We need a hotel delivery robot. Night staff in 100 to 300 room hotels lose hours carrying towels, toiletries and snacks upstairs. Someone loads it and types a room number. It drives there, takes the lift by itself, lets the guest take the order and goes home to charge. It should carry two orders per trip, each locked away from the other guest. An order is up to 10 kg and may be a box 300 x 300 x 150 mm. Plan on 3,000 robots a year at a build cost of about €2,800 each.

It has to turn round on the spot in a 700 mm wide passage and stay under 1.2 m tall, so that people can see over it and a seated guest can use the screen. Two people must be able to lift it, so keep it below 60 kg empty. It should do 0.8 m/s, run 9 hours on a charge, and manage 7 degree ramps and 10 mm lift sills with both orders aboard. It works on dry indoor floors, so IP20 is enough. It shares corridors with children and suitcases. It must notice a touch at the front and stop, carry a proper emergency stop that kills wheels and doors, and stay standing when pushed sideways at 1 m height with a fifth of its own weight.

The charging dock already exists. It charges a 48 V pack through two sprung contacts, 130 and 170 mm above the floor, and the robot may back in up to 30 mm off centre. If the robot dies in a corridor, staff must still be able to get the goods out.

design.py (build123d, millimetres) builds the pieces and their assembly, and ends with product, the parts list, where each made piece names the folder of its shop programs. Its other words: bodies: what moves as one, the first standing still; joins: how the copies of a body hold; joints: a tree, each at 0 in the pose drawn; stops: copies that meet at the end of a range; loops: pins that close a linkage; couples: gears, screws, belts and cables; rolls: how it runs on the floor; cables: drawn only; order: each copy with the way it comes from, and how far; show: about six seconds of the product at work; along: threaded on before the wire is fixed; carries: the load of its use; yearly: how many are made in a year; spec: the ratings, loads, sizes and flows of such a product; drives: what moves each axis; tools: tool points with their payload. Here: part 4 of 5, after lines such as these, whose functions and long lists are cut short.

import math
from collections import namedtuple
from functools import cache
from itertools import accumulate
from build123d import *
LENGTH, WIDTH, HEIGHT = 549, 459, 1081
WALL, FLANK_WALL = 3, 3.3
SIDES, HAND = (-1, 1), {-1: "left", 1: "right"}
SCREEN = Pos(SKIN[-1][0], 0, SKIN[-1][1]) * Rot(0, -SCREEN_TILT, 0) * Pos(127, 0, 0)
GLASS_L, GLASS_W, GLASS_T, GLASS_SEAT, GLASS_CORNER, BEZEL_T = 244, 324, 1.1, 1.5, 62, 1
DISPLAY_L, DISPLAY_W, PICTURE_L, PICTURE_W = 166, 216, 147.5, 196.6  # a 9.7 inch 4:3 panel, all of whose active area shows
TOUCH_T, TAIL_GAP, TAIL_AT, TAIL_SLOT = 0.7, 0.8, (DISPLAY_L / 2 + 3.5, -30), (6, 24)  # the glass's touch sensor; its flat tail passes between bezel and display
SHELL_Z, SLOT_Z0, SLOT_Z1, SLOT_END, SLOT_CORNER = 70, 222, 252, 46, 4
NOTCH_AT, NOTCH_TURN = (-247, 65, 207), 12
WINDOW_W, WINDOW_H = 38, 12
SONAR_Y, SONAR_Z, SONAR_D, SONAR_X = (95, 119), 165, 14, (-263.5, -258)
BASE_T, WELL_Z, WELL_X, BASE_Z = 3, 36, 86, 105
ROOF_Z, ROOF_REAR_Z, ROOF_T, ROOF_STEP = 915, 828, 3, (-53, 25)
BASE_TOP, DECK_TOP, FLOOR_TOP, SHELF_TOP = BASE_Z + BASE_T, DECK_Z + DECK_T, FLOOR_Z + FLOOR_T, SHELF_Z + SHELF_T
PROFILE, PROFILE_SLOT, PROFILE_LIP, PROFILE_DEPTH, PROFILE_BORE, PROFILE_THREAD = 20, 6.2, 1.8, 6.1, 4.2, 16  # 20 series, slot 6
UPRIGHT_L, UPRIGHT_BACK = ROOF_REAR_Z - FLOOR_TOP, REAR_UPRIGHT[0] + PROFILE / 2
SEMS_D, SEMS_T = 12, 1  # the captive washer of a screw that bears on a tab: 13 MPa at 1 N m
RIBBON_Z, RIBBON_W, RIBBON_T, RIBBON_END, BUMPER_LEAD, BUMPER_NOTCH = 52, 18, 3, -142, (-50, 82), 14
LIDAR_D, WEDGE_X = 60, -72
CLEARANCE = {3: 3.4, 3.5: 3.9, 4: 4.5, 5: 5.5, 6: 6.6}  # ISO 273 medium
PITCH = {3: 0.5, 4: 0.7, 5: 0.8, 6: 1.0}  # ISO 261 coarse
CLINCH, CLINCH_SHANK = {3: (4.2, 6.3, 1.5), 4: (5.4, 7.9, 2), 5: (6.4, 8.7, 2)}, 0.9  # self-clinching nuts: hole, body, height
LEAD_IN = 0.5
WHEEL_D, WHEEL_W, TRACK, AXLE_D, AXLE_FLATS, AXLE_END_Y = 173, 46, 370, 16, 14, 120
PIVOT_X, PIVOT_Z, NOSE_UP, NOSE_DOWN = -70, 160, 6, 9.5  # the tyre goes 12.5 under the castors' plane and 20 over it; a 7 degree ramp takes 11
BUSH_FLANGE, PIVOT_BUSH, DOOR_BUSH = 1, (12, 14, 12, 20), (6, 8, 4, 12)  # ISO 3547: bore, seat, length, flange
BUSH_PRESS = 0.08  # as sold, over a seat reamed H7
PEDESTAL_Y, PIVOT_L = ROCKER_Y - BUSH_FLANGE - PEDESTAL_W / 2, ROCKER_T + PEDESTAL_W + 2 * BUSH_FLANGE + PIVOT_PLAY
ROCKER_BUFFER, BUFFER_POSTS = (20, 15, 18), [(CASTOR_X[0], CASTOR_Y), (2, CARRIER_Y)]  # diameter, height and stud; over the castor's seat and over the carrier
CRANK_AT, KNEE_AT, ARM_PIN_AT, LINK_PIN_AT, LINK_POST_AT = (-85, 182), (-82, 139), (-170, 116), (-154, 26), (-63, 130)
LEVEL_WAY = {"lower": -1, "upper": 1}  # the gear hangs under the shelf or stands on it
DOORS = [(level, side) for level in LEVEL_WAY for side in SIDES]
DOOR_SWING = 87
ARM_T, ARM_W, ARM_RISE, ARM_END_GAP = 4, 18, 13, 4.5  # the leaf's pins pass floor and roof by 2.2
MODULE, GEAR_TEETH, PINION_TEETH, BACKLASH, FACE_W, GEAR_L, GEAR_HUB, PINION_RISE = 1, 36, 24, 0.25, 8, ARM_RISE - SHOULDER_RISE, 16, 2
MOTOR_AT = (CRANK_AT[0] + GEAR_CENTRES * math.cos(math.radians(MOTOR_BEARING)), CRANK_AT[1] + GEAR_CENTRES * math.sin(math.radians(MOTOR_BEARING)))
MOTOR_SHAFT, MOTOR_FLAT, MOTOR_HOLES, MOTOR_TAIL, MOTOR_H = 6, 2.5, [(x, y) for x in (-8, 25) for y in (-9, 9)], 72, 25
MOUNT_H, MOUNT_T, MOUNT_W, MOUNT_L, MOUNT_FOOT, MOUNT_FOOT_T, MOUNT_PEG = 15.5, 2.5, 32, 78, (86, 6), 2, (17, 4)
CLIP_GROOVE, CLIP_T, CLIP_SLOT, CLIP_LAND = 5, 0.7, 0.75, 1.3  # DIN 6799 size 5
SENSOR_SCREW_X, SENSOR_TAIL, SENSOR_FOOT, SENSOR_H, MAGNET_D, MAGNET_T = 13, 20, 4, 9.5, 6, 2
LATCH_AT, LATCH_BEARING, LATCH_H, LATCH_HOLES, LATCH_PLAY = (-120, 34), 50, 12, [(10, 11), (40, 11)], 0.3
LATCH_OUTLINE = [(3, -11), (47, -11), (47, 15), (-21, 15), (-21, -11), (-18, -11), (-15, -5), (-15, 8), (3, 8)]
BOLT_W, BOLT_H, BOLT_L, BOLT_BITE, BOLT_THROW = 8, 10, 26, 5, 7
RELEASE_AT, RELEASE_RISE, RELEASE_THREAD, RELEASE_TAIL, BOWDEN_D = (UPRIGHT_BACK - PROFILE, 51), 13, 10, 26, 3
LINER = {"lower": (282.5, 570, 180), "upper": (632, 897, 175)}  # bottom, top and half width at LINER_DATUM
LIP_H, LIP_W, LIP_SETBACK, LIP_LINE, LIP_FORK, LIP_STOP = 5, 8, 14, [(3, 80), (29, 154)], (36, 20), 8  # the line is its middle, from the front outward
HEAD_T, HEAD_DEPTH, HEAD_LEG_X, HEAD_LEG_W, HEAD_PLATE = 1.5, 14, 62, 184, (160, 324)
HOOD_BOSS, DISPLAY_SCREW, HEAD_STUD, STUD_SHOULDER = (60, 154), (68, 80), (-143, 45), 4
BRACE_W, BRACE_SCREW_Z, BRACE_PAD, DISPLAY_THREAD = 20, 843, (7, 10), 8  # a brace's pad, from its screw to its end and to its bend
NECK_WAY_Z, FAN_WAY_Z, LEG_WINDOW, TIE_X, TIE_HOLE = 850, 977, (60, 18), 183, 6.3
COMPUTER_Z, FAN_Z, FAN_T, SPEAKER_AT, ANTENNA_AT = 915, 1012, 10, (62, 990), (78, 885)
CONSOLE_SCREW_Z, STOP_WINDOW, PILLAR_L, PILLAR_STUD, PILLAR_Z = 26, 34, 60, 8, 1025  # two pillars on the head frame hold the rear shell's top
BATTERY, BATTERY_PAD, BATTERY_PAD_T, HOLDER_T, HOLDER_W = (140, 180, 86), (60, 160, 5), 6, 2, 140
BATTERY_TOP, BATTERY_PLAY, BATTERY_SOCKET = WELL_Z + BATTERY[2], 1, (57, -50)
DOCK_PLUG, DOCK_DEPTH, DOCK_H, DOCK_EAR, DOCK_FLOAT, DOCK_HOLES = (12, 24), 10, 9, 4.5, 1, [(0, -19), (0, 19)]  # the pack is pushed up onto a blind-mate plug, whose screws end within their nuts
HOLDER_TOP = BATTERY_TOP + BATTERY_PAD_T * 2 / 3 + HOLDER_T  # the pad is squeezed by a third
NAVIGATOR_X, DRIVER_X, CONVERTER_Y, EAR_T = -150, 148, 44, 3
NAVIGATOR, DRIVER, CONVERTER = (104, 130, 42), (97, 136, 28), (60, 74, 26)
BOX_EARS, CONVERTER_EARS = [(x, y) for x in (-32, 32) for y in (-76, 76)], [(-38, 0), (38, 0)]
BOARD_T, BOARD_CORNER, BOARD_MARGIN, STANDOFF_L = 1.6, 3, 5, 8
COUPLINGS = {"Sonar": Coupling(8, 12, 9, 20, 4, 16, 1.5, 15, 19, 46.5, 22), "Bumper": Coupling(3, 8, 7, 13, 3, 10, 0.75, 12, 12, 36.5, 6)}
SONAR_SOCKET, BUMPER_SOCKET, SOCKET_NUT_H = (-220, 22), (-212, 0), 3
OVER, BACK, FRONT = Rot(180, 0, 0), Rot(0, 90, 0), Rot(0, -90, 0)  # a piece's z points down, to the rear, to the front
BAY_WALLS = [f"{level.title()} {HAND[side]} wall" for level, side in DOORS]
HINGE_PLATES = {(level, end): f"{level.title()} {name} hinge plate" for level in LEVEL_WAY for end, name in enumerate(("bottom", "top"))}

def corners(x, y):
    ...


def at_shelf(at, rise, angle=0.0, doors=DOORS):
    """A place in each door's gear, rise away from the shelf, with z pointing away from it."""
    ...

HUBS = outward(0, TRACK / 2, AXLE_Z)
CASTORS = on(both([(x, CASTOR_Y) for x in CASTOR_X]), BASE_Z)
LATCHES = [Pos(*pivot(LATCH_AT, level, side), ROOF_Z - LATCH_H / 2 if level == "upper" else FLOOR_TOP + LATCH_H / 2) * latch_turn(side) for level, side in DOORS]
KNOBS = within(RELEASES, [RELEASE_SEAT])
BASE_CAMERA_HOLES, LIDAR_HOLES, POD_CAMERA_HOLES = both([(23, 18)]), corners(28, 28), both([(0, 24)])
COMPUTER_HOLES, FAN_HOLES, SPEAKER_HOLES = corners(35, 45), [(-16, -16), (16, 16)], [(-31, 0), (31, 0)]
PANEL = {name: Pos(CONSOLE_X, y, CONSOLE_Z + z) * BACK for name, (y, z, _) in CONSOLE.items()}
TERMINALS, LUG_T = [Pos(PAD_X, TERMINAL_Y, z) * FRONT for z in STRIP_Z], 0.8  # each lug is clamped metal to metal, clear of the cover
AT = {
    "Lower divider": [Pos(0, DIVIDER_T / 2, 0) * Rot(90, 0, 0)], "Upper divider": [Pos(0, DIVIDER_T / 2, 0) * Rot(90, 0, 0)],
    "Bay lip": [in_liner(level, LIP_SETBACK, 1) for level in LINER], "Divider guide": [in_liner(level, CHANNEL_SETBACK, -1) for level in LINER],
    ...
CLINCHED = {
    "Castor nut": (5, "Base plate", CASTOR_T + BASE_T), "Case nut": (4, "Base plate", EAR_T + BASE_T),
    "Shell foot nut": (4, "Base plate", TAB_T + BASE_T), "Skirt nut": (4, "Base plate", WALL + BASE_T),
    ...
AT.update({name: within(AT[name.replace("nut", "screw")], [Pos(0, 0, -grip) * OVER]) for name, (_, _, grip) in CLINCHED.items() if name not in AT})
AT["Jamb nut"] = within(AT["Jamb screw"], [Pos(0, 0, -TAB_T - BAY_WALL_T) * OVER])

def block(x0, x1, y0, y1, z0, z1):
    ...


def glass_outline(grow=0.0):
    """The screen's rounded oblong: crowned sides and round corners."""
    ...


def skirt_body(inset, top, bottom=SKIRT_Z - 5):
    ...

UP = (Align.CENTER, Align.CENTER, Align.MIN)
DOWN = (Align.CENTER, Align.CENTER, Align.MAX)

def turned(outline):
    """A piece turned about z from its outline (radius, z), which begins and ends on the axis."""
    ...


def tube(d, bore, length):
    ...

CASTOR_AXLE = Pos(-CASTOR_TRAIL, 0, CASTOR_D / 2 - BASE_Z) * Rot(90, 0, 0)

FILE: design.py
def make_rocker_buffer():
    d, height, stud = ROCKER_BUFFER
    return turned([(0, -stud), (6 / 2, -stud), (6 / 2, 0), (d / 2, 0), (d / 2, height), (0, height)])


def finned_case(size, ears, ear_t, sockets):
    """A closed unit with cooling fins, fixing ears and a row of sockets (x, y, length, width) on top."""
    length, width, height = size
    with BuildPart() as case:
        with BuildSketch():
            RectangleRounded(length, width, 4)
        extrude(amount=height)
        with Locations((0, 0, height)):
            with GridLocations(0, 9, 1, int(width / 9) - 1):
                Box(length - 8, 5, 5, align=DOWN, mode=Mode.SUBTRACT)
        for x, y, long, wide in sockets:
            with Locations((x, y, height + 2)):
                Box(long, wide, 8, align=DOWN)
        with BuildSketch():
            RectangleRounded(2 * max(x for x, _ in ears) + 14, 2 * max(y for _, y in ears) + 14, 4)
            with Locations(*ears):
                Circle(CLEARANCE[4] / 2, mode=Mode.SUBTRACT)
        extrude(amount=ear_t)
    return case.part


def make_navigation_computer():
    return finned_case(NAVIGATOR, BOX_EARS, EAR_T, [(-28, 0, 22, 40), (36, 0, 16, 110)])


def make_wheel_driver():
    return finned_case(DRIVER, BOX_EARS, EAR_T, [(-36, 0, 14, 124), (-6, -44, 16, 20)])


def make_converter():
    return finned_case(CONVERTER, CONVERTER_EARS, EAR_T + 1, [])


def make_battery():
    with BuildPart() as pack:
        Box(*BATTERY, align=UP)
        fillet(pack.edges(), 4)
        with BuildSketch(Plane.XY.offset(BATTERY[2])):  # a sunk socket: both poles and the data pair
            with Locations(BATTERY_SOCKET):
                RectangleRounded(*[size + 0.4 for size in DOCK_PLUG], 2)
        extrude(amount=-DOCK_DEPTH - 2, mode=Mode.SUBTRACT)
    return pack.part


def make_battery_plug():
    """Its nose floats in its flange and finds the pack's socket by a chamfer."""
    with BuildPart() as plug:
        with BuildSketch(Plane.XY.offset(DOCK_H)):
            RectangleRounded(*DOCK_PLUG, 2)
        extrude(amount=BATTERY_TOP - DOCK_DEPTH - HOLDER_TOP - DOCK_H)
        chamfer(plug.edges().group_by(Axis.Z)[0], 1.5)
        with BuildSketch():
            RectangleRounded(DOCK_PLUG[0] + 4, 2 * DOCK_HOLES[1][1] + 10, 3)
            with Locations(*DOCK_HOLES):
                Circle(CLEARANCE[3] / 2, mode=Mode.SUBTRACT)
        extrude(amount=DOCK_EAR)
    return plug.part


def make_laser_scanner():
    with BuildPart() as scanner:
        with BuildSketch():
            RectangleRounded(70, 70, 8)
        extrude(amount=19)
        Cylinder(LIDAR_D / 2, SLOT_Z1 - 3 - DECK_TOP, align=UP)
        fillet(scanner.edges().sort_by(Axis.Z)[-1], 4)
        with Locations(*LIDAR_HOLES):
            Cylinder(3 / 2, 7, align=UP, mode=Mode.SUBTRACT)
    return scanner.part

def make_base_camera():
    with BuildPart() as camera:
        with Locations((WALL + 14, 0, 0)):
            Box(26, 54, 19, align=UP)
        fillet(camera.edges().filter_by(Axis.X), 3)
        with BuildSketch(Plane.YZ.offset(0.5)):
            with Locations((0, NOTCH_AT[2] - DECK_TOP)):
                RectangleRounded(WINDOW_W - 2, WINDOW_H - 1, 3)
        extrude(amount=5)
        with Locations(*BASE_CAMERA_HOLES):
            Cylinder(3 / 2, 7, align=UP, mode=Mode.SUBTRACT)
    return camera.part


def make_pod_camera():
    with BuildPart() as camera:
        with BuildSketch():
            SlotOverall(72, 18, rotation=90)
        extrude(amount=16)
        with Locations(*[(0, y, 16) for y in (-25, 0, 25)]):
            Cylinder(4, 2, align=UP)
        with Locations(*POD_CAMERA_HOLES):
            Cylinder(3 / 2, 7, align=UP, mode=Mode.SUBTRACT)
    return camera.part


def make_sonar():
    return turned([(0, -15), (4, -15), (4, -11), (SONAR_D / 2, -11), (SONAR_D / 2, -1), (SONAR_D / 2 - 1, 0), (0, 0)])


def make_bumper_switch():
    with BuildPart() as ribbon:
        add(skirt_body(-RIBBON_T, BASE_Z) & block(-300, RIBBON_END, -WIDTH, WIDTH, RIBBON_Z - RIBBON_W / 2, RIBBON_Z + RIBBON_W / 2))
        add(skirt_body(0, BASE_Z), mode=Mode.SUBTRACT)
    return ribbon.part


def make_display():
    with BuildPart() as display:
        with BuildSketch():
            RectangleRounded(DISPLAY_L, DISPLAY_W, 3)
        extrude(amount=HEAD_DEPTH - GLASS_SEAT - TAIL_GAP)
        Box(50, 90, 5, align=DOWN)
        with Locations(*corners(*DISPLAY_SCREW)):
            Cylinder(3 / 2, DISPLAY_THREAD, align=UP, mode=Mode.SUBTRACT)
    return display.part


def make_cover_glass():
    """Sold with the touch sensor bonded to its back, so that only the glass lies between finger and sensor."""
    with BuildPart() as glass:
        extrude(glass_outline(), amount=GLASS_T)
        with BuildSketch():
            RectangleRounded(PICTURE_L, PICTURE_W, 2)
        extrude(amount=-TOUCH_T)
    return glass.part


def make_screen_computer():
    with BuildPart() as case:
        with BuildSketch():
            RectangleRounded(84, 116, 4)
        extrude(amount=34)
        with Locations((0, 0, 34)):
            with GridLocations(0, 9, 1, 11):
                Box(84, 5, 6, align=DOWN, mode=Mode.SUBTRACT)
        with Locations((0, 0, 18)):  # a row of sockets at each end
            Box(88, 100, 19)
        with Locations(*COMPUTER_HOLES):
            Cylinder(3 / 2, 7, align=UP, mode=Mode.SUBTRACT)
    return case.part


def make_fan():
    with BuildPart() as fan:
        with BuildSketch():
            RectangleRounded(40, 40, 4)
            Circle(19, mode=Mode.SUBTRACT)
            Circle(10)
            with PolarLocations(14, 7):
                Rectangle(13, 2, rotation=25)
            with GridLocations(32, 32, 2, 2):
                Circle(CLEARANCE[3] / 2, mode=Mode.SUBTRACT)
        extrude(amount=FAN_T)
    return fan.part


def make_speaker():
    with BuildPart() as speaker:
        with BuildSketch():
            RectangleRounded(52, 30, 4)
        extrude(amount=18)
        with BuildSketch(Plane.XY.offset(18)):
            SlotOverall(44, 24)
        extrude(amount=-2, mode=Mode.SUBTRACT)
        with BuildSketch():
            SlotOverall(72, 10)
            with Locations(*SPEAKER_HOLES):
                Circle(CLEARANCE[3] / 2, mode=Mode.SUBTRACT)
        extrude(amount=EAR_T)
    return speaker.part


def panel_part(head_d, head_h, thread, depth):
    """A button, lamp, socket or antenna that a nut holds in one hole."""
    with BuildPart() as part:
        Cylinder(head_d / 2, head_h, align=UP)
        fillet(part.edges().sort_by(Axis.Z)[-1], min(head_h, head_d) / 3)
        Cylinder(thread / 2, depth, align=DOWN)
    return part.part


def make_stop_button():
    """For the 22.3 mm hole of IEC 60947-5-1."""
    return turned([(0, -47), (10, -47), (10, -14), (11, -14), (11, 0), (14.75, 0), (14.75, 9), (6.1, 9), (6.1, 4), (8.1, 4), (8.1, -4), (0, -4)])


def make_stop_button_head():
    return turned([(0, 1), (8, 1), (8, 4), (6, 4), (6, 15), (20, 17), (20, 24), (17, 28), (9, 30), (0, 30)])


def make_main_switch():
    with BuildPart() as switch:
        add(turned([(0, -20), (9.6, -20), (9.8, -8), (10.6, -WALL - 0.1), (10, -WALL - 0.1), (10, 0), (11.5, 0), (11, 2), (0, 2)]))
        with Locations(Pos(0, 0, 2) * Rot(0, 10, 0)):
            Cylinder(8, 4)
    return switch.part


def make_ring_terminal():
    with BuildPart() as lug:
        with BuildSketch():
            SlotCenterPoint((4, 0), (0, 0), 6.5)
            Circle(3.2 / 2, mode=Mode.SUBTRACT)
        extrude(amount=LUG_T)
        with Locations(Pos(9, 0, 2.4) * BACK):
            Cylinder(2.2, 7)
    return lug.part


def round_socket(size):
    with BuildPart() as socket:
        Cylinder(size.flange / 2, size.flange_h, align=UP)
        Cylinder(size.tail / 2, size.tail_l, align=DOWN)
        with Locations((0, 0, size.flange_h)):
            Hole(size.thread / 2, size.depth)
    return socket.part


def socket_nut(size):
    return nut(size.tail, size.flats, SOCKET_NUT_H)


def round_plug(size):
    """Keyed; it stands on the shoulder of its coupling screw."""
    r, grip, tip = size.thread / 2, size.flange / 2, LEAD_IN - size.depth
    return turned([(0, tip), (r, tip), (r, 0), (grip, 0), (grip, 0.7 * size.plug_l), (r, size.plug_l), (0, size.plug_l)])


def grommet(hole, bore, sheet):
    """Pushed in from above; its cone snaps out under the sheet."""
    r, lip = hole / 2, hole / 2 + 2.5
    return turned([(bore / 2, -2), (r - 0.5, -2), (r + 0.8, 0), (r, 0), (r, sheet), (lip, sheet), (lip - 1, sheet + 2), (bore / 2, sheet + 2)])


def make_neck_grommet():
    length, width = LEG_WINDOW
    with BuildPart() as oval:
        for z, grow, height, cone in ((0, 0, HEAD_T, 0), (HEAD_T, 5, 2, 25), (0, 1.6, -2, 33)):
            with BuildSketch(Plane.XY.offset(z)):
                SlotOverall(length + grow, width + grow, rotation=90)
            extrude(amount=height, taper=cone)
        with BuildSketch():
            SlotOverall(length - 4, width - 4, rotation=90)
        extrude(amount=5, both=True, mode=Mode.SUBTRACT)
    return oval.part


def make_trunk_tie():
    """Its barb snaps into the roof; the strap, drawn round three cables, carries the trunk's weight."""
    r, middle = TIE_HOLE / 2, NECK_WAY_Z - ROOF_REAR_Z
    with BuildPart() as tie:
        add(turned([(0, -3), (r - 1, -3), (r + 0.4, 0), (r - 0.1, 0), (r - 0.1, ROOF_T), (7, ROOF_T), (2.4, ROOF_T + 3), (2.4, middle - 3), (0, middle - 3)]))
        with Locations((0, 0, ROOF_T)):
            Box(2 * TIE_HOLE, 3.4, 2 * ROOF_T, align=DOWN, mode=Mode.SUBTRACT)
        with BuildSketch(Plane.YZ):
            with Locations((0, middle)):
                SlotOverall(17.6, 7.6)
                SlotOverall(15, 5, mode=Mode.SUBTRACT)
        extrude(amount=2.5, both=True)
    return tie.part


@cache
def clinch_nut(size):
    hole, body, height = CLINCH[size]
    return turned([(size / 2, -CLINCH_SHANK), (hole / 2, -CLINCH_SHANK), (hole / 2, 0), (body / 2, 0), (body / 2, height), (size / 2, height)])


def bush(bore, seat, length, flange):
    r, end = (seat + BUSH_PRESS) / 2, BUSH_FLANGE - length
    return turned([(bore / 2, end), (r - 0.3, end), (r, end + LEAD_IN), (r, 0), (flange / 2, 0), (flange / 2, BUSH_FLANGE),
                   (bore / 2 + 0.3, BUSH_FLANGE), (bore / 2, BUSH_FLANGE - 0.3)])


def nut(size, flats, height):
    with BuildPart() as hexagon:
        with BuildSketch():
            RegularPolygon(flats / 2, 6, major_radius=False)
            Circle(size / 2, mode=Mode.SUBTRACT)
        extrude(amount=height)
    return hexagon.part


def make_standoff():
    with BuildPart() as standoff:
        add(nut(3, 5.5, STANDOFF_L))
        with Locations((0, 0, 1.5)):
            Cylinder(3 / 2, 7.5, align=DOWN)
    return standoff.part


def make_head_pillar():
    with BuildPart() as pillar:
        with BuildSketch():
            RegularPolygon(7 / 2, 6, major_radius=False)
        extrude(amount=PILLAR_L)
        Cylinder(4 / 2, PILLAR_STUD, align=DOWN)
        with Locations((0, 0, PILLAR_L)):
            Hole(4 / 2, PILLAR_STUD)
    return pillar.part


def make_head_stud():
    neck, top = HEAD_T + 0.3, HEAD_T + 2.3
    with BuildPart() as stud:
        add(turned([(0, -4), (1.5, -4), (1.5, 0), (STUD_SHOULDER / 2, 0), (STUD_SHOULDER / 2, neck), (3.5, neck), (4, neck + LEAD_IN), (4, top), (0, top)]))
        with BuildSketch(Plane.XY.offset(top)):
            RegularPolygon(2 / 2, 6, major_radius=False)
        extrude(amount=-1.6, mode=Mode.SUBTRACT)
    return stud.part


def make_slot_nut():
    with BuildPart() as slider:
        with BuildSketch(Plane.YZ):
            half = [(3, -3.4), (5, -1.4), (5, 0), (2.9, 0), (2.9, 0.9)]
            Polygon(*half, *[(-y, z) for y, z in half[::-1]], align=None)
        extrude(amount=7, both=True)
        with Locations((4.8, 0, 1.5 + PROFILE_LIP - PROFILE_DEPTH)):  # the sprung ball that keeps it in place
            Sphere(1.5)
        Hole(4 / 2)
    return slider.part


def make_clip():
    """DIN 6799, open toward +x."""
    with BuildPart() as clip:
        with BuildSketch():
            Circle(5.5)
            Circle(CLIP_GROOVE / 2, mode=Mode.SUBTRACT)
            Polygon((0, -2.05), (2, -2.05), (6, -3.2), (6, 3.2), (2, 2.05), (0, 2.05), align=None, mode=Mode.SUBTRACT)
        extrude(amount=CLIP_T)
    return clip.part


BUTTON_HEADS = {3: (5.7, 1.65, 2), 4: (7.6, 2.2, 2.5), 5: (9.5, 2.75, 3), 6: (10.5, 3.3, 4)}  # ISO 7380: head, height, key


@cache
def screw(name):
    standard, size = name.split()
    d, length = (float(v) for v in size.lstrip("M").split("x"))
    head, height, key = {"ISO7380": BUTTON_HEADS.get(d), "ISO4762": (10, 6, 5), "TAPPING": (6.6, 2.9, 2.5), "ISO10642": (8.96, 0, 2.5)}[standard]
    crown = {"ISO4762": [(d / 2, 0), (head / 2, 0), (head / 2, height)], "ISO10642": [(d / 2, (d - head) / 2), (head / 2, 0)]}.get(
        standard, [(d / 2, 0), (head / 2, 0), (head / 2, 0.2 * height), (0.42 * head, 0.65 * height), (0.28 * head, height)])
    with BuildPart() as bolt:
        add(turned([(0, -length), (0.4 * d, -length), (d / 2, 0.12 * d - length), *crown, (0, height)]))
        with BuildSketch(Plane.XY.offset(height)):
            RegularPolygon(key / 2, 6, major_radius=False)
        extrude(amount=-0.35 * d, mode=Mode.SUBTRACT)
    return bolt.part


def washer_screw(length):
    """A button head M4 with a captive washer, on whose underside it stands."""
    with BuildPart() as sems:
        Cylinder(SEMS_D / 2, SEMS_T, align=UP)
        with Locations((0, 0, SEMS_T)):
            add(screw(f"ISO7380 M4x{length}"))
    return sems.part


def make_door_motor():
    """Worm gearbox on z = 0, with the motor and its encoder toward +x."""
    with BuildPart() as motor:
        with BuildSketch():
            with Locations((8.5, 0)):
                RectangleRounded(46, MOUNT_W, 3)
            Circle(MOTOR_SHAFT / 2 + 0.05, mode=Mode.SUBTRACT)
        extrude(amount=MOTOR_H)
        add(turned([(0, 31), (12.2, 31), (12.2, 62.5), (11, 62.5), (11, MOTOR_TAIL), (0, MOTOR_TAIL)]).moved(Pos(0, 0, MOTOR_H / 2) * BACK))
        add(tube(10, MOTOR_SHAFT + 0.1, 0.8).moved(OVER))
        with Locations(*MOTOR_HOLES):
            Cylinder(3 / 2, 5, align=UP, mode=Mode.SUBTRACT)
    return motor.part


def make_door_motor_shaft():
    r = MOTOR_SHAFT / 2
    with BuildPart() as shaft:
        add(turned([(0, -14), (r - 0.4, -14), (r, -13.6), (r, MOTOR_H), (0, MOTOR_H)]))
        add(block(MOTOR_FLAT, r, -r, r, -14, -3), mode=Mode.SUBTRACT)
    return shaft.part


def make_end_sensor():
    with BuildPart() as sensor:
        Box(14, 12, SENSOR_H, align=UP)
        fillet(sensor.edges().filter_by(Axis.Z), 2)
        add(block(0, SENSOR_TAIL, -5, 5, 0, SENSOR_FOOT))
        with Locations((SENSOR_SCREW_X, 0)):
            Hole(CLEARANCE[3] / 2)
    return sensor.part


def make_door_magnet():
    with BuildPart() as magnet:
        Cylinder(MAGNET_D / 2, MAGNET_T, align=UP)
        chamfer(magnet.edges().filter_by(GeomType.CIRCLE), 0.2)
    return magnet.part


def bolt_body(play=0.0, throw=0):
    """The bolt with its stop collar; with play and throw, its way in the case."""
    tail = BOLT_L - BOLT_BITE
    return block(-BOLT_BITE, tail, -BOLT_W - play, play, -BOLT_H / 2 - play, BOLT_H / 2 + play).fuse(
        block(tail - 4, tail + throw, -BOLT_W - 1.5 - play, 1.5 + play, -BOLT_H / 2 - play, BOLT_H / 2 + play))


def make_latch():
    """Solenoid, spring and switch in one case, which mounts on either face; its jaw keeps the keeper on the bolt."""
    with BuildPart() as case:
        with BuildSketch() as outline:
            Polygon(*LATCH_OUTLINE, align=None)
            fillet(outline.vertices(), 1)
            with Locations(*LATCH_HOLES):
                Circle(CLEARANCE[3] / 2, mode=Mode.SUBTRACT)
        extrude(amount=LATCH_H / 2, both=True)
        add(bolt_body(0.1, BOLT_THROW), mode=Mode.SUBTRACT)
        with Locations(Pos(LATCH_OUTLINE[1][0], -BOLT_W / 2) * BACK):  # the release cable's way to the bolt's tail
            Hole(BOWDEN_D / 2 + 0.2, BOLT_L)
    return case.part


def make_latch_bolt():
    with BuildPart() as bolt:
        add(bolt_body())
        chamfer(bolt.edges().filter_by(Axis.Z).sort_by_distance((-BOLT_BITE, -BOLT_W, 0))[0], BOLT_THROW)
    return bolt.part


def make_release_sleeve():
    r = RELEASE_THREAD / 2
    return turned([(0, -RELEASE_TAIL), (4.2, -RELEASE_TAIL), (4.2, -10), (r, -10), (r, 0), (7, 0), (7, 3), (4, 3), (4, 26), (2.1, 26),
                   (2.1, BOLT_THROW - 13), (3.1, BOLT_THROW - 13), (3.1, -16), (0, -16)])


def make_release_knob():
    """Both wires end in the collar on its stem."""
    return turned([(0, -16), (3, -16), (3, -13), (2, -13), (2, 26), (4, 26), (4, 30), (9, 32), (9, 36), (7, 37), (0, 37)])


# ================================================================ the list of pieces
WHITE, BLACK, GREY = "#f3f3f1 plastic", "#141416 plastic", "#55585c plastic"
SHEET_ALU, BAR_ALU, FREE_STEEL = "aluminium 5052-H32", "aluminium 6061-T6", "free-cutting steel 11SMnPb30"
MADE = {
    **dict.fromkeys(["Left shell", "Right shell", "Rear shell", "Rear cover", "Base cover", "Hood", "Lower left leaf", "Lower right leaf",
                     "Upper left leaf", "Upper right leaf", "Scanner tray", "Sill"], ("ABS", WHITE)),
    **dict.fromkeys(["Band", "Skirt", "Sensor pod"], ("ABS", BLACK)),
    **dict.fromkeys(["Lower liner", "Upper liner", "Lower divider", "Upper divider", "Bay lip", "Divider guide"], ("ABS", GREY)),
    **dict.fromkeys(["Bumper", "Lower liner pad", "Upper liner pad", "Door buffer", "Battery stop"], ("rubber EPDM", "black rubber")),
    **dict.fromkeys(["Deck", "Cargo floor", "Shelf", "Roof", "Battery hatch", "Bumper beam", *BAY_WALLS, *HINGE_PLATES.values()], (SHEET_ALU, "aluminium")),
    **dict.fromkeys(["Post", "Short post", "Pedestal", "Wheel carrier"], (BAR_ALU, "aluminium")),
    **dict.fromkeys(["Upright", "Shelf angle"], ("aluminium 6063-T6", "aluminium")),
    "Base plate": ("mild steel S235", "zinc steel"), **dict.fromkeys(["Left rocker", "Right rocker"], ("structural steel S355", "zinc steel")),
    **dict.fromkeys(["Axle cap", "Follower link", "Keeper"], ("mild steel S235", "zinc steel")),
    **dict.fromkeys(["Battery holder", "Head frame", "Head brace", "Camera bracket", "Console bracket", "Release bracket"], ("steel DC01", "zinc steel")),
    **dict.fromkeys(["Lower door shaft", "Upper door shaft", "Door arm", "Pivot pin"], ("structural steel S355", "zinc steel")),
    **dict.fromkeys(["Door gear", "Gear hub", "Door pinion"], ("sintered steel", "blackened steel")),
    **dict.fromkeys(["Power board", "Control board", "Door board"], ("FR4", "green plastic")),
    "Screen bezel": ("acrylic", BLACK), "Charging strip": ("brass C260", "nickel"), "Link post": (FREE_STEEL, "nickel"),
    "Leaf pin": ("cold-heading steel C10C", "zinc steel"), "Battery pad": ("foam", "black rubber"), "Motor mount": ("PA6-GF30", BLACK), "Gear guard": ("ABS", BLACK),
}
SCREWS = {  # the machine screws are bought with a nylon locking patch, which their standard's name leaves out
    **dict.fromkeys(["Post screw", "Deck screw", "Short post screw", "Floor screw", "Pedestal screw", "Pivot screw", "Buffer post screw", "Beam post screw"], "ISO7380 M6x16"),
    **dict.fromkeys(["Upright screw", "Roof screw"], "ISO7380 M5x16"),
    **dict.fromkeys(["Front castor screw", "Castor screw", "Holder screw"], "ISO7380 M5x8"),
    **dict.fromkeys(["Angle screw", "Shelf screw", "Cover angle screw", "Beam screw"], "ISO7380 M4x10"),
    **dict.fromkeys(["Case screw", "Converter screw", "Tray screw", "Sill screw", "Liner screw", "Back screw", "Skirt screw", "Head rear screw",
                     "Console screw"], "ISO7380 M4x8"),
    **dict.fromkeys(["Scanner screw", "Base camera screw", "Sensor screw", "Strip screw", "Speaker screw", "Display screw", "Battery plug screw"], "ISO7380 M3x8"),
    **dict.fromkeys(["Board screw", "Motor screw", "Pod camera screw", "Camera bracket screw", "Pod screw", "Computer screw", "Terminal screw",
                     "Keeper screw", "Guard screw", "Brace screw"], "ISO7380 M3x6"),
    **dict.fromkeys(["Mount screw", "Wall screw", "Console bracket screw", "Release bracket screw"], "ISO7380 M4x6"),
    "Hatch screw": "ISO7380 M5x12", "Carrier screw": "ISO7380 M6x20", "Ledge screw": "ISO7380 M3x5", "Fan screw": "ISO7380 M3x16", "Latch screw": "ISO7380 M3x16",
    "Cap screw": "ISO4762 M6x25", "Link post screw": "ISO10642 M4x10", "Hood screw": "TAPPING 3.5x9.5",
}
WASHER_SCREWS = {"Shell foot screw": 10, "Shell top screw": 10, "Shell rear screw": 8, "Jamb screw": 8, "Band screw": 8}  # lengths


def tapped(points, size, depth):
    return [{"male": False, "d": size, "pitch": PITCH[size], "from": [x, y, 0], "to": [x, y, depth]} for x, y in points]


def thread(male, d, pitch, start, end):
    return [{"male": male, "d": d, "pitch": pitch, "from": [0, 0, start], "to": [0, 0, end]}]


HUB = "brushless hub servo motor 6.5 inch, 48 V 100 W, 6 N m rated, 18 N m peak, 4096-count encoder, spring-applied brake 48 V 4 W 6 N m, IP65"
CASTOR = "swivel castor, top plate 60 x 60, 75 x 25 soft elastic rubber, 50 kg"
LATCH = "solenoid latch 24 V 0.25 A, locked without power, sprung bolt with an eye for a release cable, with a switch for locked"
RELEASE = "twist-lock pull knob M10 with two 3 mm Bowden cables"
GEAR_MOTOR = "worm gear motor 24 V 10 rpm, 1 N m, 46 x 32, shaft 6 mm, with Hall encoder"
STOP = "unibody emergency stop switch 22 mm, 40 mm mushroom, latching, 2 NC"
BUTTON, PORT = "panel push button 16 mm, 1 NO, 60 V DC 1 A", "USB-C panel socket, M12"
LAMP, ANTENNA = "LED panel lamp 24 V 1 W, M12", "stub antenna for Wi-Fi and 4G, with bulkhead nut"
SMALL_BUSH = ("flanged plain bush 6 x 8 x 4, flange 12, plastic", "acetal (POM)", GREY, 0.3)
PILLAR = ("hexagon standoff M3 x 8, male-female, brass", "brass", "brass", 1.7, thread(True, 3, 0.5, -6, 0) + thread(False, 3, 0.5, 1.5, STANDOFF_L))
BOUGHT = {
    "Hub stator": (HUB, "steel", "steel", 1750), "Hub rotor": (HUB, "aluminium", "dark grey paint", 1500), "Tyre": (HUB, "rubber", "black rubber", 480), "Hub brake": (HUB, "steel", "blackened steel", 350),
    "Latch": (LATCH, "steel", "zinc steel", 70), "Latch bolt": (LATCH, "steel", "steel", 14),
    "Release sleeve": (RELEASE, "steel", "zinc steel", 21, thread(True, RELEASE_THREAD, 1, -10, 0)), "Release knob": (RELEASE, "PA6", "red plastic", 6),
    "Release nut": ("panel nut M10 x 1", "brass", "nickel", 2, thread(False, RELEASE_THREAD, 1, 0, 2.5)),
    "Castor plate": (CASTOR, "steel", "zinc steel", 125), "Castor fork": (CASTOR, "steel", "zinc steel", 195), "Castor wheel": (CASTOR, "rubber", "grey plastic", 90),
    "Door motor": (GEAR_MOTOR, "zinc", "zinc steel", 155, tapped(MOTOR_HOLES, 3, 5)), "Door motor shaft": (GEAR_MOTOR, "steel", "steel", 9),
    "Battery": ("lithium-ion battery pack 48 V 12 Ah, with protection board, thermistor and CAN gauge", "ABS", "#1f6fd0 plastic", 3600),
    "Battery plug": ("floating blind-mate battery connector, 2 poles 60 V 30 A and 4 signal pins", "PA6", BLACK, 22),
    "Wheel driver": ("two-channel hub servo driver 48 V, 2 x 15 A (30 A peak), CAN", "aluminium", "dark grey paint", 450),
    "Navigation computer": ("fanless computer 12 V 15 W", "aluminium", "dark grey paint", 650),
    "Screen computer": ("Android computer 12 V 6 W, with Wi-Fi and 4G", "aluminium", "dark grey paint", 320, tapped(COMPUTER_HOLES, 3, 7)),
    "Converter 24 V": ("DC-DC converter 48 V to 24 V, 3 A", "aluminium", "aluminium", 200),
    "Converter 12 V": ("DC-DC converter 48 V to 12 V, 6 A", "aluminium", "aluminium", 200),
    "Laser scanner": ("2D laser scanner 25 m, 12 V 2 W", "PC", BLACK, 200, tapped(LIDAR_HOLES, 3, 7)),
    "Base camera": ("stereo depth camera 54 mm, USB, 1.5 W", "aluminium", BLACK, 45, tapped(BASE_CAMERA_HOLES, 3, 7)),
    "Pod camera": ("stereo depth camera 72 mm, USB, 2 W", "aluminium", BLACK, 50, tapped(POD_CAMERA_HOLES, 3, 7)),
    "Sonar": ("ultrasonic range sensor 14 mm, 5 V", "ABS", "#a9a9ad plastic", 5),
    "End sensor": ("flat Hall-effect sensor 5 V, NPN", "PBT-GF30", "#e0a010 plastic", 6),
    "Bumper switch": ("ribbon switch 18 x 3, self-adhesive", "rubber", "black rubber", 38),
    "Display": ("LCD display 9.7 inch 4:3, 12 V 5 W", "glass", "#37383b plastic", 470, tapped(corners(*DISPLAY_SCREW), 3, DISPLAY_THREAD)),
    "Cover glass": ("projected-capacitive touch panel 9.7 inch on toughened cover glass 324 x 244 x 1.1, USB controller on its flat tail", "glass", "clear", 250),
    "Fan": ("fan 40 x 10, 12 V 1 W", "PBT-GF30", BLACK, 14), "Speaker": ("boxed speaker 4 ohm 3 W", "ABS", BLACK, 30),
    "Main switch": ("round snap-in rocker switch 20 mm, 250 V AC 10 A, 60 V DC 2 A", "PA6", BLACK, 8),
    "Stop button": (STOP, "PA6", "#e8c010 plastic", 40, thread(True, 22, 1.5, -14, 0)), "Stop button head": (STOP, "PA6", "red plastic", 14),
    "Stop button nut": (STOP, "PA6", GREY, 4, thread(False, 22, 1.5, 0, 6)),
    "Push button": (BUTTON, "stainless steel 304", "steel", 14, thread(True, 16, 1, -14, 0)), "Button nut": ("panel nut M16 x 1", "brass", "nickel", 2.4, thread(False, 16, 1, 0, 2.5)),
    "Service port": (PORT, "PA6", BLACK, 6, thread(True, 12, 1, -14, 0)), "Port nut": ("panel nut M12 x 1", "brass", "nickel", 1, thread(False, 12, 1, 0, 2)),
    "Bay lamp": (LAMP, "PC", "white plastic", 8, thread(True, 12, 1, -12, -0.5)), "Lamp nut": ("panel nut M12 x 1", "brass", "nickel", 1, thread(False, 12, 1, 0, 2)),
    "Antenna": (ANTENNA, "ABS", BLACK, 8, thread(True, 6, 0.75, -10, 0)), "Antenna nut": ("panel nut M6 x 0.75", "brass", "brass", 0.6, thread(False, 6, 0.75, 0, 2)),
    "Ring terminal": ("ring terminal M3, 1 mm2", "copper", "nickel", 0.7),
    "Pivot bush": ("flanged plain bush 12 x 14 x 12, flange 20, plastic", "acetal (POM)", GREY, 1), "Shaft bush": SMALL_BUSH, "Pin bush": SMALL_BUSH, "Link bush": SMALL_BUSH,
    "Deck grommet": ("push-fit rubber grommet 30 x 24 x 3", "rubber", "black rubber", 3), "Neck grommet": ("push-fit oval rubber grommet 60 x 18 x 1.5", "rubber", "black rubber", 3),
    "Floor grommet": ("push-fit rubber grommet 20 x 15 x 6", "rubber", "black rubber", 2), "Shelf grommet": ("push-fit rubber grommet 20 x 15 x 4", "rubber", "black rubber", 2),
    "Trunk tie": ("push-mount stand-off cable tie, for a 6.3 mm hole", "PA6", BLACK, 1.5),
    "Tolerance ring": ("tolerance ring 12 x 14 x 8, slips at 3.5 N m", "stainless steel 301", "steel", 0.6),
    "Head grommet": ("push-fit rubber grommet 20 x 15 x 1.5", "rubber", "black rubber", 1.3),
    "Standoff": PILLAR, "Terminal post": PILLAR,
    "Head pillar": ("hexagon standoff M4 x 60, male-female, steel", "steel", "zinc steel", 20,
                    thread(True, 4, PITCH[4], -PILLAR_STUD, 0) + thread(False, 4, PITCH[4], PILLAR_L - PILLAR_STUD, PILLAR_L)),
    "Slot nut": ("T-slot nut for 20 mm profile, M4, with sprung ball", "steel", "zinc steel", 3, thread(False, 4, 0.7, -3.4, 0.9)),
    "Head stud": ("low-head shoulder screw M3, shoulder 4 x 1.8", "steel", "zinc steel", 1.1, thread(True, 3, 0.5, -4, 0)),
    "Pivot washer": ("large washer ISO 7093 M6", "steel", "zinc steel", 2.8),
    "Rocker buffer": ("rubber buffer with stud 20 x 15, M6 x 18", "rubber", "black rubber", 12, thread(True, 6, PITCH[6], -ROCKER_BUFFER[2], 0)),
    "Pin clip": ("DIN6799 5",), "Link clip": ("DIN6799 5",), "Thrust washer": ("ISO7089 M6",), "Door magnet": ("MAGNET 6x2",), "Jamb nut": ("CLINCH M4",),
    **{name: (f"button head screw M4 x {length} with captive 12 mm washer", "steel", "zinc steel", 2.2, thread(True, 4, PITCH[4], SEMS_T - length, 0)) for name, length in WASHER_SCREWS.items()},
    **{name: (f"CLINCH M{size}",) for name, (size, _, _) in CLINCHED.items()},
}
for name, size in COUPLINGS.items():
    kind = f"M{size.thread} A, {size.pins} pins"
    BOUGHT[f"{name} socket"] = (f"circular panel socket {kind}, 30 V 2 A", "brass", "nickel", size.grams,
                                thread(True, size.tail, size.tail_pitch, -size.tail_l, 0) + thread(False, size.thread, 1, size.flange_h - size.depth, size.flange_h))
    BOUGHT[f"{name} socket nut"] = (f"panel nut M{size.tail} x {size.tail_pitch}", "brass", "nickel", round(size.grams / 7), thread(False, size.tail, size.tail_pitch, 0, SOCKET_NUT_H))
    BOUGHT[f"{name} plug"] = (f"circular cable plug {kind}, straight, 30 V 2 A", "PA6", BLACK, size.grams, thread(True, size.thread, 1, LEAD_IN - size.depth, 0))
PIECES = {**{name: {"folder": name.lower().replace(" ", "_"), "material": material, "finish": finish} for name, (material, finish) in MADE.items()},
          **{name: dict(zip(("bought", "material", "finish", "grams", "threads"), data)) for name, data in BOUGHT.items()},
          **{name: {"bought": size} for name, size in SCREWS.items()}}


def copies(name, *numbers):
    return [f"{name}-{n}" for n in numbers or range(1, len(AT.get(name, [0])) + 1)]


def placed(name, piece):
    return [place * piece for place in AT[name]]


def screws(name):
    return placed(name, screw(SCREWS[name]) if name in SCREWS else washer_screw(WASHER_SCREWS[name]))


def hinge_plates(level, side):
    return [f"{HINGE_PLATES[level, end]}-{SIDES.index(side) + 1}" for end in (0, 1)]


def xyz(place):
    return [round(v, 3) for v in place.position]


# ================================================================ bodies, joints and joins
X, Y, Z = [1, 0, 0], [0, 1, 0], [0, 0, 1]
AHEAD, BELOW = [-1, 0, 0], [0, 0, -1]
BODIES, JOINTS, LOOPS, COUPLES, DRIVES, STOPS, WHEELS = {"chassis": []}, [], [], [], [], [], []
JOINS = [["Screen bezel-1", "Hood-1", "glue"], ["Cover glass-1", "Screen bezel-1", "glue"], ["Battery pad-1", "Battery holder-1", "glue"],
         *[[stop, "Base plate-1", "glue"] for stop in copies("Battery stop")], *[[piece, half, "glue"] for piece in ("Bumper-1", "Bumper switch-1") for half in copies("Skirt")],
         ["Lower divider-1", "Lower liner-1", "rests"], ["Upper divider-1", "Upper liner-1", "rests"],  # each is lifted over the lip and drawn out through the open doors
         *[[f"{name}-{n}", f"{level.title()} liner-1", "glue"] for name in ("Bay lip", "Divider guide") for n, level in enumerate(LINER, 1)],
         *[[sonar, "Base cover-1", "glue"] for sonar in copies("Sonar")],
         *[[pad, "Cargo floor-1", "glue"] for pad in copies("Lower liner pad")], *[[pad, "Shelf-1", "glue"] for pad in copies("Upper liner pad")],
         *[[copy, liner, "glue"] for copy, liner in zip(copies("Door buffer"), ["Lower liner-1"] * 4 + ["Upper liner-1"] * 4)],
         *[[copy, f"{sheet}-1", "press"] for name, (_, sheet, _) in CLINCHED.items() for copy in copies(name)],  # clinched: the sheet flows into the nut's groove
         *[[copy, plate, "press"] for copy, plate in zip(copies("Shaft bush"), ["Shelf-1"] * 4 + ["Cargo floor-1"] * 2 + ["Roof-1"] * 2)],
         *[[copy, f"{host}-1", "snap"] for name, host in (("Deck grommet", "Deck"), ("Floor grommet", "Cargo floor"), ("Shelf grommet", "Shelf"),
                                                          ("Trunk tie", "Roof"), ("Neck grommet", "Head frame"), ("Head grommet", "Head frame"), ("Main switch", "Rear cover"))
           for copy in copies(name)]]

ROCKERS = [f"{HAND[side].title()} rocker-1" for side in SIDES]
for n, side in enumerate(SIDES, 1):
    beam, wheel, travel, pair = f"{HAND[side]} rocker", f"{HAND[side]} wheel", f"{HAND[side]} suspension", (2 * n - 1, 2 * n)
    BODIES[beam] = [ROCKERS[n - 1], *[f"{name}-{n}" for name in ("Pivot pin", "Pivot washer", "Pivot screw", "Wheel carrier", "Axle cap", "Hub stator", "Hub brake", "Castor plate")],
                    *copies("Carrier screw", *pair), *copies("Cap screw", *pair), *copies("Front castor screw", *range(4 * n - 3, 4 * n + 1))]
    BODIES[wheel] = [f"Hub rotor-{n}", f"Tyre-{n}"]
    JOINS += [[f"Pivot pin-{n}", ROCKERS[n - 1], "weld"], *[[copy, f"Pedestal-{n}", "press"] for copy in copies("Pivot bush", *pair)]]
    JOINTS += [{"name": travel, "type": "hinge", "on": "chassis", "moves": beam, "at": [PIVOT_X, side * PEDESTAL_Y, PIVOT_Z], "axis": Y, "range": [-NOSE_DOWN, NOSE_UP], "holds_by": "load"},
               {"name": wheel, "type": "hinge", "on": beam, "moves": wheel, "at": xyz(HUBS[n - 1]), "axis": Y}]
    STOPS += [{"joint": travel, "at": NOSE_UP, "between": [ROCKERS[n - 1], f"Rocker buffer-{n}"]},
              {"joint": travel, "at": -NOSE_DOWN, "between": [f"Wheel carrier-{n}", f"Rocker buffer-{n + 2}"]}]
    DRIVES.append({"joint": wheel, "by": [f"Hub stator-{n}", f"Hub rotor-{n}"], "rated": 6, "peak": 18, "speed": 530, "brake": True})
    WHEELS.append([wheel, f"Tyre-{n}"])

for n, (place, host) in enumerate(zip(CASTORS, ("left rocker", "right rocker", "chassis", "chassis")), 1):
    swivel, wheel = f"castor swivel {n}", f"castor wheel {n}"
    BODIES[swivel], BODIES[wheel] = [f"Castor fork-{n}"], [f"Castor wheel-{n}"]
    JOINTS += [{"name": swivel, "type": "hinge", "on": host, "moves": swivel, "at": xyz(place), "axis": Z},
               {"name": wheel, "type": "hinge", "on": swivel, "moves": wheel, "at": xyz(place * CASTOR_AXLE), "axis": Y}]
    WHEELS.append([wheel, f"Castor wheel-{n}"])

GEAR_RATIO = GEAR_TEETH / PINION_TEETH
LEAVES = [f"{level.title()} {HAND[side]} leaf-1" for level, side in DOORS]
SHAFTS = copies("Lower door shaft") + copies("Upper door shaft")
for n, (level, side) in enumerate(DOORS, 1):
    door, leaf, link, pinion, bolt = (f"{level} {HAND[side]} {what}" for what in ("door", "leaf", "link", "pinion", "bolt"))
    arms, pins, axis = copies("Door arm", 2 * n - 1, 2 * n), (3 * n - 2, 3 * n - 1, 3 * n), [0, 0, -side]
    hub, clutch, plates = f"Gear hub-{n}", f"Tolerance ring-{n}", hinge_plates(level, side)
    BODIES[door] = [SHAFTS[n - 1], *arms, hub, clutch, f"Door gear-{n}", f"Door magnet-{n}", *copies("Pin bush", *pins[:2])]
    BODIES[leaf] = [LEAVES[n - 1], *copies("Leaf pin", *pins), *copies("Pin clip", *pins), f"Keeper-{n}", *copies("Keeper screw", 2 * n - 1, 2 * n),
                    *plates, *copies("Ledge screw", *range(8 * n - 7, 8 * n + 1))]
    BODIES[bolt] = [f"Latch bolt-{n}"]
    BODIES[link] = [f"Follower link-{n}", f"Link bush-{n}", f"Pin bush-{3 * n}"]
    BODIES[pinion] = [f"Door motor shaft-{n}", f"Door pinion-{n}"]
    JOINS += [*[[arm, SHAFTS[n - 1], "weld"] for arm in arms], *[[f"Pin bush-{k}", arm, "press"] for k, arm in zip(pins, [*arms, f"Follower link-{n}"])],
              *[[f"Leaf pin-{k}", plate, "press"] for k, plate in zip(pins, [*plates, plates[level == "lower"]])], [f"Link bush-{n}", f"Follower link-{n}", "press"],
              [hub, SHAFTS[n - 1], "glue"], [f"Door pinion-{n}", f"Door motor shaft-{n}", "glue"], [f"Door magnet-{n}", arms[level == "lower"], "glue"],
              *[[copy, f"{BAY_WALLS[n - 1]}-1", "press"] for copy in copies("Jamb nut", 2 * n - 1, 2 * n)],
              [clutch, hub, "press"], [f"Door gear-{n}", clutch, "press"]]  # a sprung fit, meant to slip when an open leaf is knocked
    crank_at, arm_pin, link_pin, link_post, motor_at = (xyz(at_shelf(at, ARM_RISE + ARM_T / 2)[n - 1]) for at in (CRANK_AT, ARM_PIN_AT, LINK_PIN_AT, LINK_POST_AT, MOTOR_AT))
    JOINTS += [{"name": door, "type": "hinge", "on": "chassis", "moves": door, "at": crank_at, "axis": axis, "range": [0, DOOR_SWING], "after": {bolt: BOLT_THROW}},
               {"name": bolt, "type": "slide", "on": "chassis", "moves": bolt, "at": xyz(LATCHES[n - 1]), "axis": [round(v, 5) for v in Plane(LATCHES[n - 1]).x_dir], "range": [0, BOLT_THROW]},
               {"name": leaf, "type": "hinge", "on": door, "moves": leaf, "at": arm_pin, "axis": axis},
               {"name": link, "type": "hinge", "on": "chassis", "moves": link, "at": link_post, "axis": axis},
               {"name": pinion, "type": "hinge", "on": "chassis", "moves": pinion, "at": motor_at, "axis": axis}]
    LOOPS.append({"between": [link, leaf], "at": link_pin, "axis": axis})
    COUPLES.append({"follows": pinion, "drive": door, "ratio": -GEAR_RATIO, "between": [f"Door pinion-{n}", f"Door gear-{n}"]})
    DRIVES.append({"joint": door, "by": [f"Door motor-{n}", f"Door motor shaft-{n}"], "rated": 1.4, "peak": 2.8, "speed": 40, "brake": True})
    DRIVES.append({"joint": bolt, "by": [f"Latch-{n}", f"Latch bolt-{n}"], "rated": 3, "peak": 8, "speed": 100})  # the latch's own spring throws the bolt

BODIES["stop button"] = ["Stop button head-1"]
JOINTS.append({"name": "stop button", "type": "slide", "on": "chassis", "moves": "stop button", "at": xyz(PANEL["stop"]), "axis": AHEAD, "range": [0, 5],
               "holds_by": ["Stop button-1", "Stop button head-1"]})  # it latches when pushed, and a twist frees it
for n, level in enumerate(("upper", "lower"), 1):
    BODIES[f"{level} release"] = [f"Release knob-{n}"]
    JOINTS.append({"name": f"{level} release", "type": "slide", "on": "chassis", "moves": f"{level} release", "at": xyz(KNOBS[n - 1]), "axis": X, "range": [0, BOLT_THROW],
                   "holds_by": [f"Release sleeve-{n}", f"Release knob-{n}"]})  # a twist keeps it out; its wires only pull, so the bolts are not coupled to it


# ================================================================ order of assembly
def put(names, way, travel):
    return [{"put": names, "from": way, "travel": travel}]


def fit(name, *numbers, travel=20):
    """Copies that go in along their own axis: one step for each direction."""
    steps = {}
    for copy in copies(name, *numbers):
        way = Plane(AT[name][int(copy.rpartition("-")[2]) - 1]).z_dir
        steps.setdefault(tuple(round(v, 5) + 0.0 for v in way), []).append(copy)
    return [step for way, names in steps.items() for step in put(names, list(way), travel)]


def group(name, steps, **way):
    return [{"group": name, "steps": steps}, {"put": ["@" + name], **way}]


def first(*names):
    return [{"put": list(names)}]


def nutted(sheet):
    """A sheet, with its clinch nuts pressed in."""
    return first(f"{sheet}-1") + [step for name, (_, host, _) in CLINCHED.items() if host == sheet for step in fit(name, travel=6)]


def wheel_steps(n):
    """Rocker and pedestal are joined on the bench and set into the well; the wheel goes into its carrier from below."""
    pair, inward = (2 * n - 1, 2 * n), [0, -SIDES[n - 1], 0]
    # The pin is welded in, and the rocker is plated, before it gets its carrier
    beam = (first(ROCKERS[n - 1]) + fit("Pivot pin", n, travel=50) + put([f"Wheel carrier-{n}"], inward, 20) + fit("Carrier screw", *pair, travel=25)
            + group(f"pedestal {n}", first(f"Pedestal-{n}") + fit("Pivot bush", *pair), path=[[0, 50 * inward[1], 0]]) + fit("Pivot washer", n) + fit("Pivot screw", n))
    return (group(f"rocker {n}", beam, path=[[0, 0, 200]]) + fit("Pedestal screw", n, n + 2)
            + put([f"Hub stator-{n}", f"Hub brake-{n}", f"Hub rotor-{n}", f"Tyre-{n}"], BELOW, WHEEL_D) + fit("Axle cap", n, travel=60) + fit("Cap screw", *pair, travel=70))


HANGING_LIFT = {"lower": 5.8, "upper": 8.7}

def door_steps(n):
    """Crank, link and leaf are pinned together on the bench, brought in from the side and set down in the bush; latch or link post then holds the leaf."""
    level, side = DOORS[n - 1]
    pins, inward = (3 * n - 2, 3 * n - 1, 3 * n), [0, 0, -LEVEL_WAY[level]]
    gear = group(f"gear {n}", first(f"Gear hub-{n}") + put([f"Tolerance ring-{n}"], inward, 12) + put([f"Door gear-{n}"], inward, 12), path=[[0, 0, 25 * inward[2]]])
    # The arms are welded to the shaft, and the crank is plated, before it gets its gear and bushes
    crank = group(f"crank {n}", first(SHAFTS[n - 1]) + put([f"Door arm-{2 * n - 1}"], BELOW, 25) + put([f"Door arm-{2 * n}"], Z, 25)
                  + gear + fit("Pin bush", *pins[:2], travel=8) + put([f"Door magnet-{n}"], inward, 8), path=[[60, 0, 0]])
    link = group(f"link {n}", first(f"Follower link-{n}") + fit("Link bush", n, travel=8) + fit("Pin bush", 3 * n, travel=8), path=[[0, 0, -LEVEL_WAY[level] * 30]])
    return [{"group": f"door {n}", "steps": first(LEAVES[n - 1]) + put(hinge_plates(level, side), X, 60) + fit("Ledge screw", *range(8 * n - 7, 8 * n + 1), travel=10)
             + crank + fit("Leaf pin", *pins[:2], travel=14) + link + fit("Leaf pin", 3 * n, travel=14)
             + put(copies("Pin clip", *pins), X, 12) + put([f"Keeper-{n}"], [0, 0, LEVEL_WAY[level]], 20) + fit("Keeper screw", 2 * n - 1, 2 * n)},
            {"put": [f"@door {n}"], "path": [[0, 0, HANGING_LIFT[level]], [-12, side * 24, 0], [0, side * 220, 0]]}]


def drive_steps(n):
    return group(f"door drive {n}", first(f"Door motor-{n}", f"Door motor shaft-{n}") + put([f"Motor mount-{n}"], [0, 0, -LEVEL_WAY[DOORS[n - 1][0]]], 25)
                 + fit("Motor screw", *range(4 * n - 3, 4 * n + 1)) + put([f"Door pinion-{n}"], [0, 0, -LEVEL_WAY[DOORS[n - 1][0]]], 20),
                 path=[[0, 0, LEVEL_WAY[DOORS[n - 1][0]] * 3.5], [4, DOORS[n - 1][1] * 2, 0], [0, DOORS[n - 1][1] * 60, 0]]) + fit("Mount screw", 2 * n - 1, 2 * n, travel=10)


def latch_steps(n):
    return put([f"Latch-{n}", f"Latch bolt-{n}"], [0, 0, -LEVEL_WAY[DOORS[n - 1][0]]], 20) + fit("Latch screw", 2 * n - 1, 2 * n)


def wall_steps(n):
    pair = (2 * n - 1, 2 * n)
    return group(f"wall {n}", first(f"{BAY_WALLS[n - 1]}-1") + fit("Jamb nut", *pair, travel=6), path=[[0, 0, 5], [-60, 0, 0]]) + fit("Wall screw", *pair)


def bay_steps(level, doors, numbers):
    """The walls, then the liner, which is screwed fast through its open mouth, then one door after the other."""
    name, n = level.title(), 1 + (level == "upper")
    tub = (first(f"{name} liner-1") + fit("Bay lamp", n, travel=500) + fit("Lamp nut", n) + fit("Bay lip", n) + fit("Divider guide", n)
           + put(copies("Door buffer", *numbers), AHEAD, 20))
    return (wall_steps(doors[0]) + wall_steps(doors[1]) + fit(f"{name} liner pad") + fit("Thrust washer", *doors)
            + group(f"{level} bay", tub, path=[[0, 0, 5], [-500, 0, 0]]) + fit("Liner screw", *numbers, travel=500)
            + [{"put": [f"{name} divider-1"], "path": [[0, 0, LIP_H + 0.4], [-480, 0, 0]]}] + door_steps(doors[0]) + door_steps(doors[1]))


ORDER = (
    nutted("Base plate") + fit("Post") + fit("Post screw") + fit("Bumper socket") + fit("Bumper socket nut") + put(["Battery stop-1"], AHEAD, 20) + put(["Battery stop-2"], X, 20)
    + put(copies("Shelf angle", 5, 6), Z, 30) + fit("Cover angle screw")
    + group("beam", first("Bumper beam-1") + put(copies("Short post", 10, 11), Z, 20) + fit("Beam post screw", 1, 2), path=[[0, 0, -80]]) + fit("Beam screw") + fit("Beam post screw", 3, 4)
    + group("holder", nutted("Battery holder") + fit("Battery pad", travel=100) + fit("Battery plug", travel=30) + fit("Battery plug screw"), path=[[0, 0, 170]]) + fit("Holder screw")
    + wheel_steps(1) + wheel_steps(2)
    + [step for n in (1, 2, 3, 4) for step in put([f"Castor {part}-{n}" for part in ("plate", "fork", "wheel")], BELOW, 30)] + fit("Front castor screw", travel=110) + fit("Castor screw", travel=110)
    + fit("Converter 24 V") + fit("Converter 12 V") + fit("Converter screw") + fit("Navigation computer", travel=90) + fit("Wheel driver", travel=90) + fit("Case screw")
    + group("deck", nutted("Deck") + fit("Deck grommet") + fit("Sonar socket", travel=30) + fit("Sonar socket nut") + fit("Short post", *range(1, 10)) + fit("Short post screw")
            + fit("Buffer post screw") + fit("Rocker buffer") + fit("Laser scanner") + fit("Scanner screw") + fit("Base camera")
            + fit("Base camera screw") + fit("Standoff", *range(1, 10)) + fit("Power board") + fit("Control board")
            + fit("Board screw", *range(1, 10)), path=[[0, 0, 40]]) + fit("Deck screw") + fit("Pedestal screw", 5, 6, 7, 8)  # the leads of both boards are plugged in now
    + put(["Scanner tray-1"], Z, 70) + fit("Tray screw", travel=30)
    + group("frame", first("Cargo floor-1") + fit("Shaft bush", 5, 6) + fit("Floor grommet") + put(["Sill-1"], BELOW, 20) + fit("Sill screw") + fit("Upright") + fit("Upright screw")
            + put(copies("Slot nut"), Z, UPRIGHT_L) + latch_steps(1) + latch_steps(2) + fit("Release bracket") + fit("Release bracket screw")
            + [step for n in (1, 2) for step in put([f"Release sleeve-{n}", f"Release knob-{n}"], X, 40)] + fit("Release nut", travel=30), path=[[0, 0, 40]]) + fit("Floor screw")
    + bay_steps("lower", (1, 2), (1, 2, 3, 4))
    + group("shelf", first("Shelf-1") + fit("Shaft bush", 1, 2, 3, 4) + fit("Shelf grommet") + fit("Link post") + fit("Link post screw") + fit("End sensor") + fit("Sensor screw")
            + fit("Gear guard") + fit("Guard screw") + fit("Standoff", *range(10, 18)) + fit("Door board") + fit("Board screw", *range(10, 18)), path=[[0, 0, 270]])
    + put(copies("Shelf angle", 1, 2, 3, 4), X, 40) + fit("Shelf screw") + fit("Angle screw", travel=10)  # the walls set the shelf's height, and the angles follow
    + put(copies("Link clip", 1, 2), X, 12) + drive_steps(1) + drive_steps(2) + [{"put": ["Band-1"], "path": [[-80, 0, 0]]}] + fit("Band screw")
    + bay_steps("upper", (3, 4), (5, 6, 7, 8)) + put(copies("Link clip", 3, 4), X, 12) + drive_steps(3) + drive_steps(4)
    + group("roof", nutted("Roof") + fit("Trunk tie") + fit("Shaft bush", 7, 8) + fit("Head stud") + latch_steps(3) + latch_steps(4), path=[[0, 0, 7], [60, 0, 0], [0, 0, 60]]) + fit("Roof screw")
    + put(["Left shell-1"], [0, -1, 0], 200) + put(["Right shell-1"], Y, 200) + fit("Shell foot screw", 1, 2, 3, 4, travel=10) + fit("Shell top screw", travel=240)
    + fit("Shell rear screw") + fit("Jamb screw")  # the jambs are reached through the doors, which the release knobs unlock
    + fit("Sonar plug")  # done up through the open front, while the base cover stands before the robot on its leads' loops
    + group("base front", first("Base cover-1") + fit("Sonar"), path=[[-180, 0, 0]]) + fit("Shell foot screw", 5, 6, travel=80) + fit("Shell foot screw", 7, 8, travel=10)
    + group("head", nutted("Head frame") + fit("Head grommet") + fit("Neck grommet") + fit("Antenna") + fit("Antenna nut") + fit("Display")
            + put(copies("Head brace"), BELOW, 30) + fit("Brace screw", travel=10) + fit("Display screw", travel=10)
            + group("camera", nutted("Camera bracket") + fit("Pod camera") + fit("Pod camera screw", travel=8), path=[[-30, 0, 0]]) + fit("Camera bracket screw")
            + put(["Sensor pod-1"], AHEAD, 70) + fit("Pod screw") + fit("Screen computer") + fit("Computer screw") + fit("Fan") + fit("Fan screw") + fit("Speaker")
            + fit("Speaker screw") + fit("Hood", travel=80) + fit("Hood screw") + fit("Head pillar")
            + group("console", nutted("Console bracket"), path=[[60, 0, 0]]) + fit("Console bracket screw")
            + group("touch panel", first("Screen bezel-1") + fit("Cover glass"), path=[[round(20 * v, 3) for v in Plane(SCREEN).z_dir]]), path=[[-14, 0, 0], [0, 0, 260]])
    + fit("Head rear screw")
    + group("back", first("Rear shell-1") + put(["Stop button-1", "Stop button head-1"], X, 70) + fit("Stop button nut", travel=55) + fit("Push button", travel=40)
            + fit("Button nut", travel=30) + fit("Service port", travel=40) + fit("Port nut", travel=30), path=[[200, 0, 0]])
    + group("base rear", first("Rear cover-1") + fit("Charging strip") + fit("Strip screw") + fit("Terminal post") + fit("Ring terminal") + fit("Terminal screw")
            + fit("Main switch", travel=30), path=[[60, 0, 0]])
    + fit("Back screw", travel=40) + fit("Console screw", travel=40)
    + [{"put": [half], "path": [[0, 0, SHELL_Z - BASE_Z - 1], [0, side * WIDTH / 2, 0]]} for half, side in zip(copies("Skirt"), SIDES)] + fit("Skirt screw", travel=80)
    + put(["Bumper switch-1"], AHEAD, 50) + fit("Bumper plug") + put(["Bumper-1"], AHEAD, 150)  # the plug goes in through the skirt's notch, and is done up from below
    + put(["Battery-1"], BELOW, 130) + fit("Battery hatch", travel=40) + fit("Hatch screw", travel=50)
)


# ================================================================ cables
def lead(d, points, colour="black", start="chassis", carried=3, bend=3.5):
    """A cable along straight runs, with each corner rounded to bend diameters. The body start carries its first points."""
    points = [Vector(p) for p in points]
    runs = [b - a for a, b in zip(points, points[1:])]
    wish = [0, *(bend * d * math.tan(math.radians(a.get_angle(b)) / 2) for a, b in zip(runs, runs[1:])), 0]
    room = [min(1, (run.length - 1) / (wish[k] + wish[k + 1])) for k, run in enumerate(runs)]
    ways = [run.normalized() for run in runs]
    through = [(points[0], ways[0])]
    for k in range(1, len(runs)):
        cut = wish[k] * min(room[k - 1], room[k])
        through += [(points[k] - ways[k - 1] * cut, ways[k - 1]), (points[k] + ways[k] * cut, ways[k])]
    through.append((points[-1], ways[-1]))
    return {"d": d, "finish": f"{colour} rubber",
            "through": [[start if k < carried else "chassis", [round(v, 1) for v in p], [round(v, 3) for v in way]] for k, (p, way) in enumerate(through)]}


def rise(board_at, socket, z):
    """Out of an upright socket, up to z."""
    p = (board_at * Pos(*socket, BOARD_T + 0.5)).position
    return [p, (p.X, p.Y, z)]
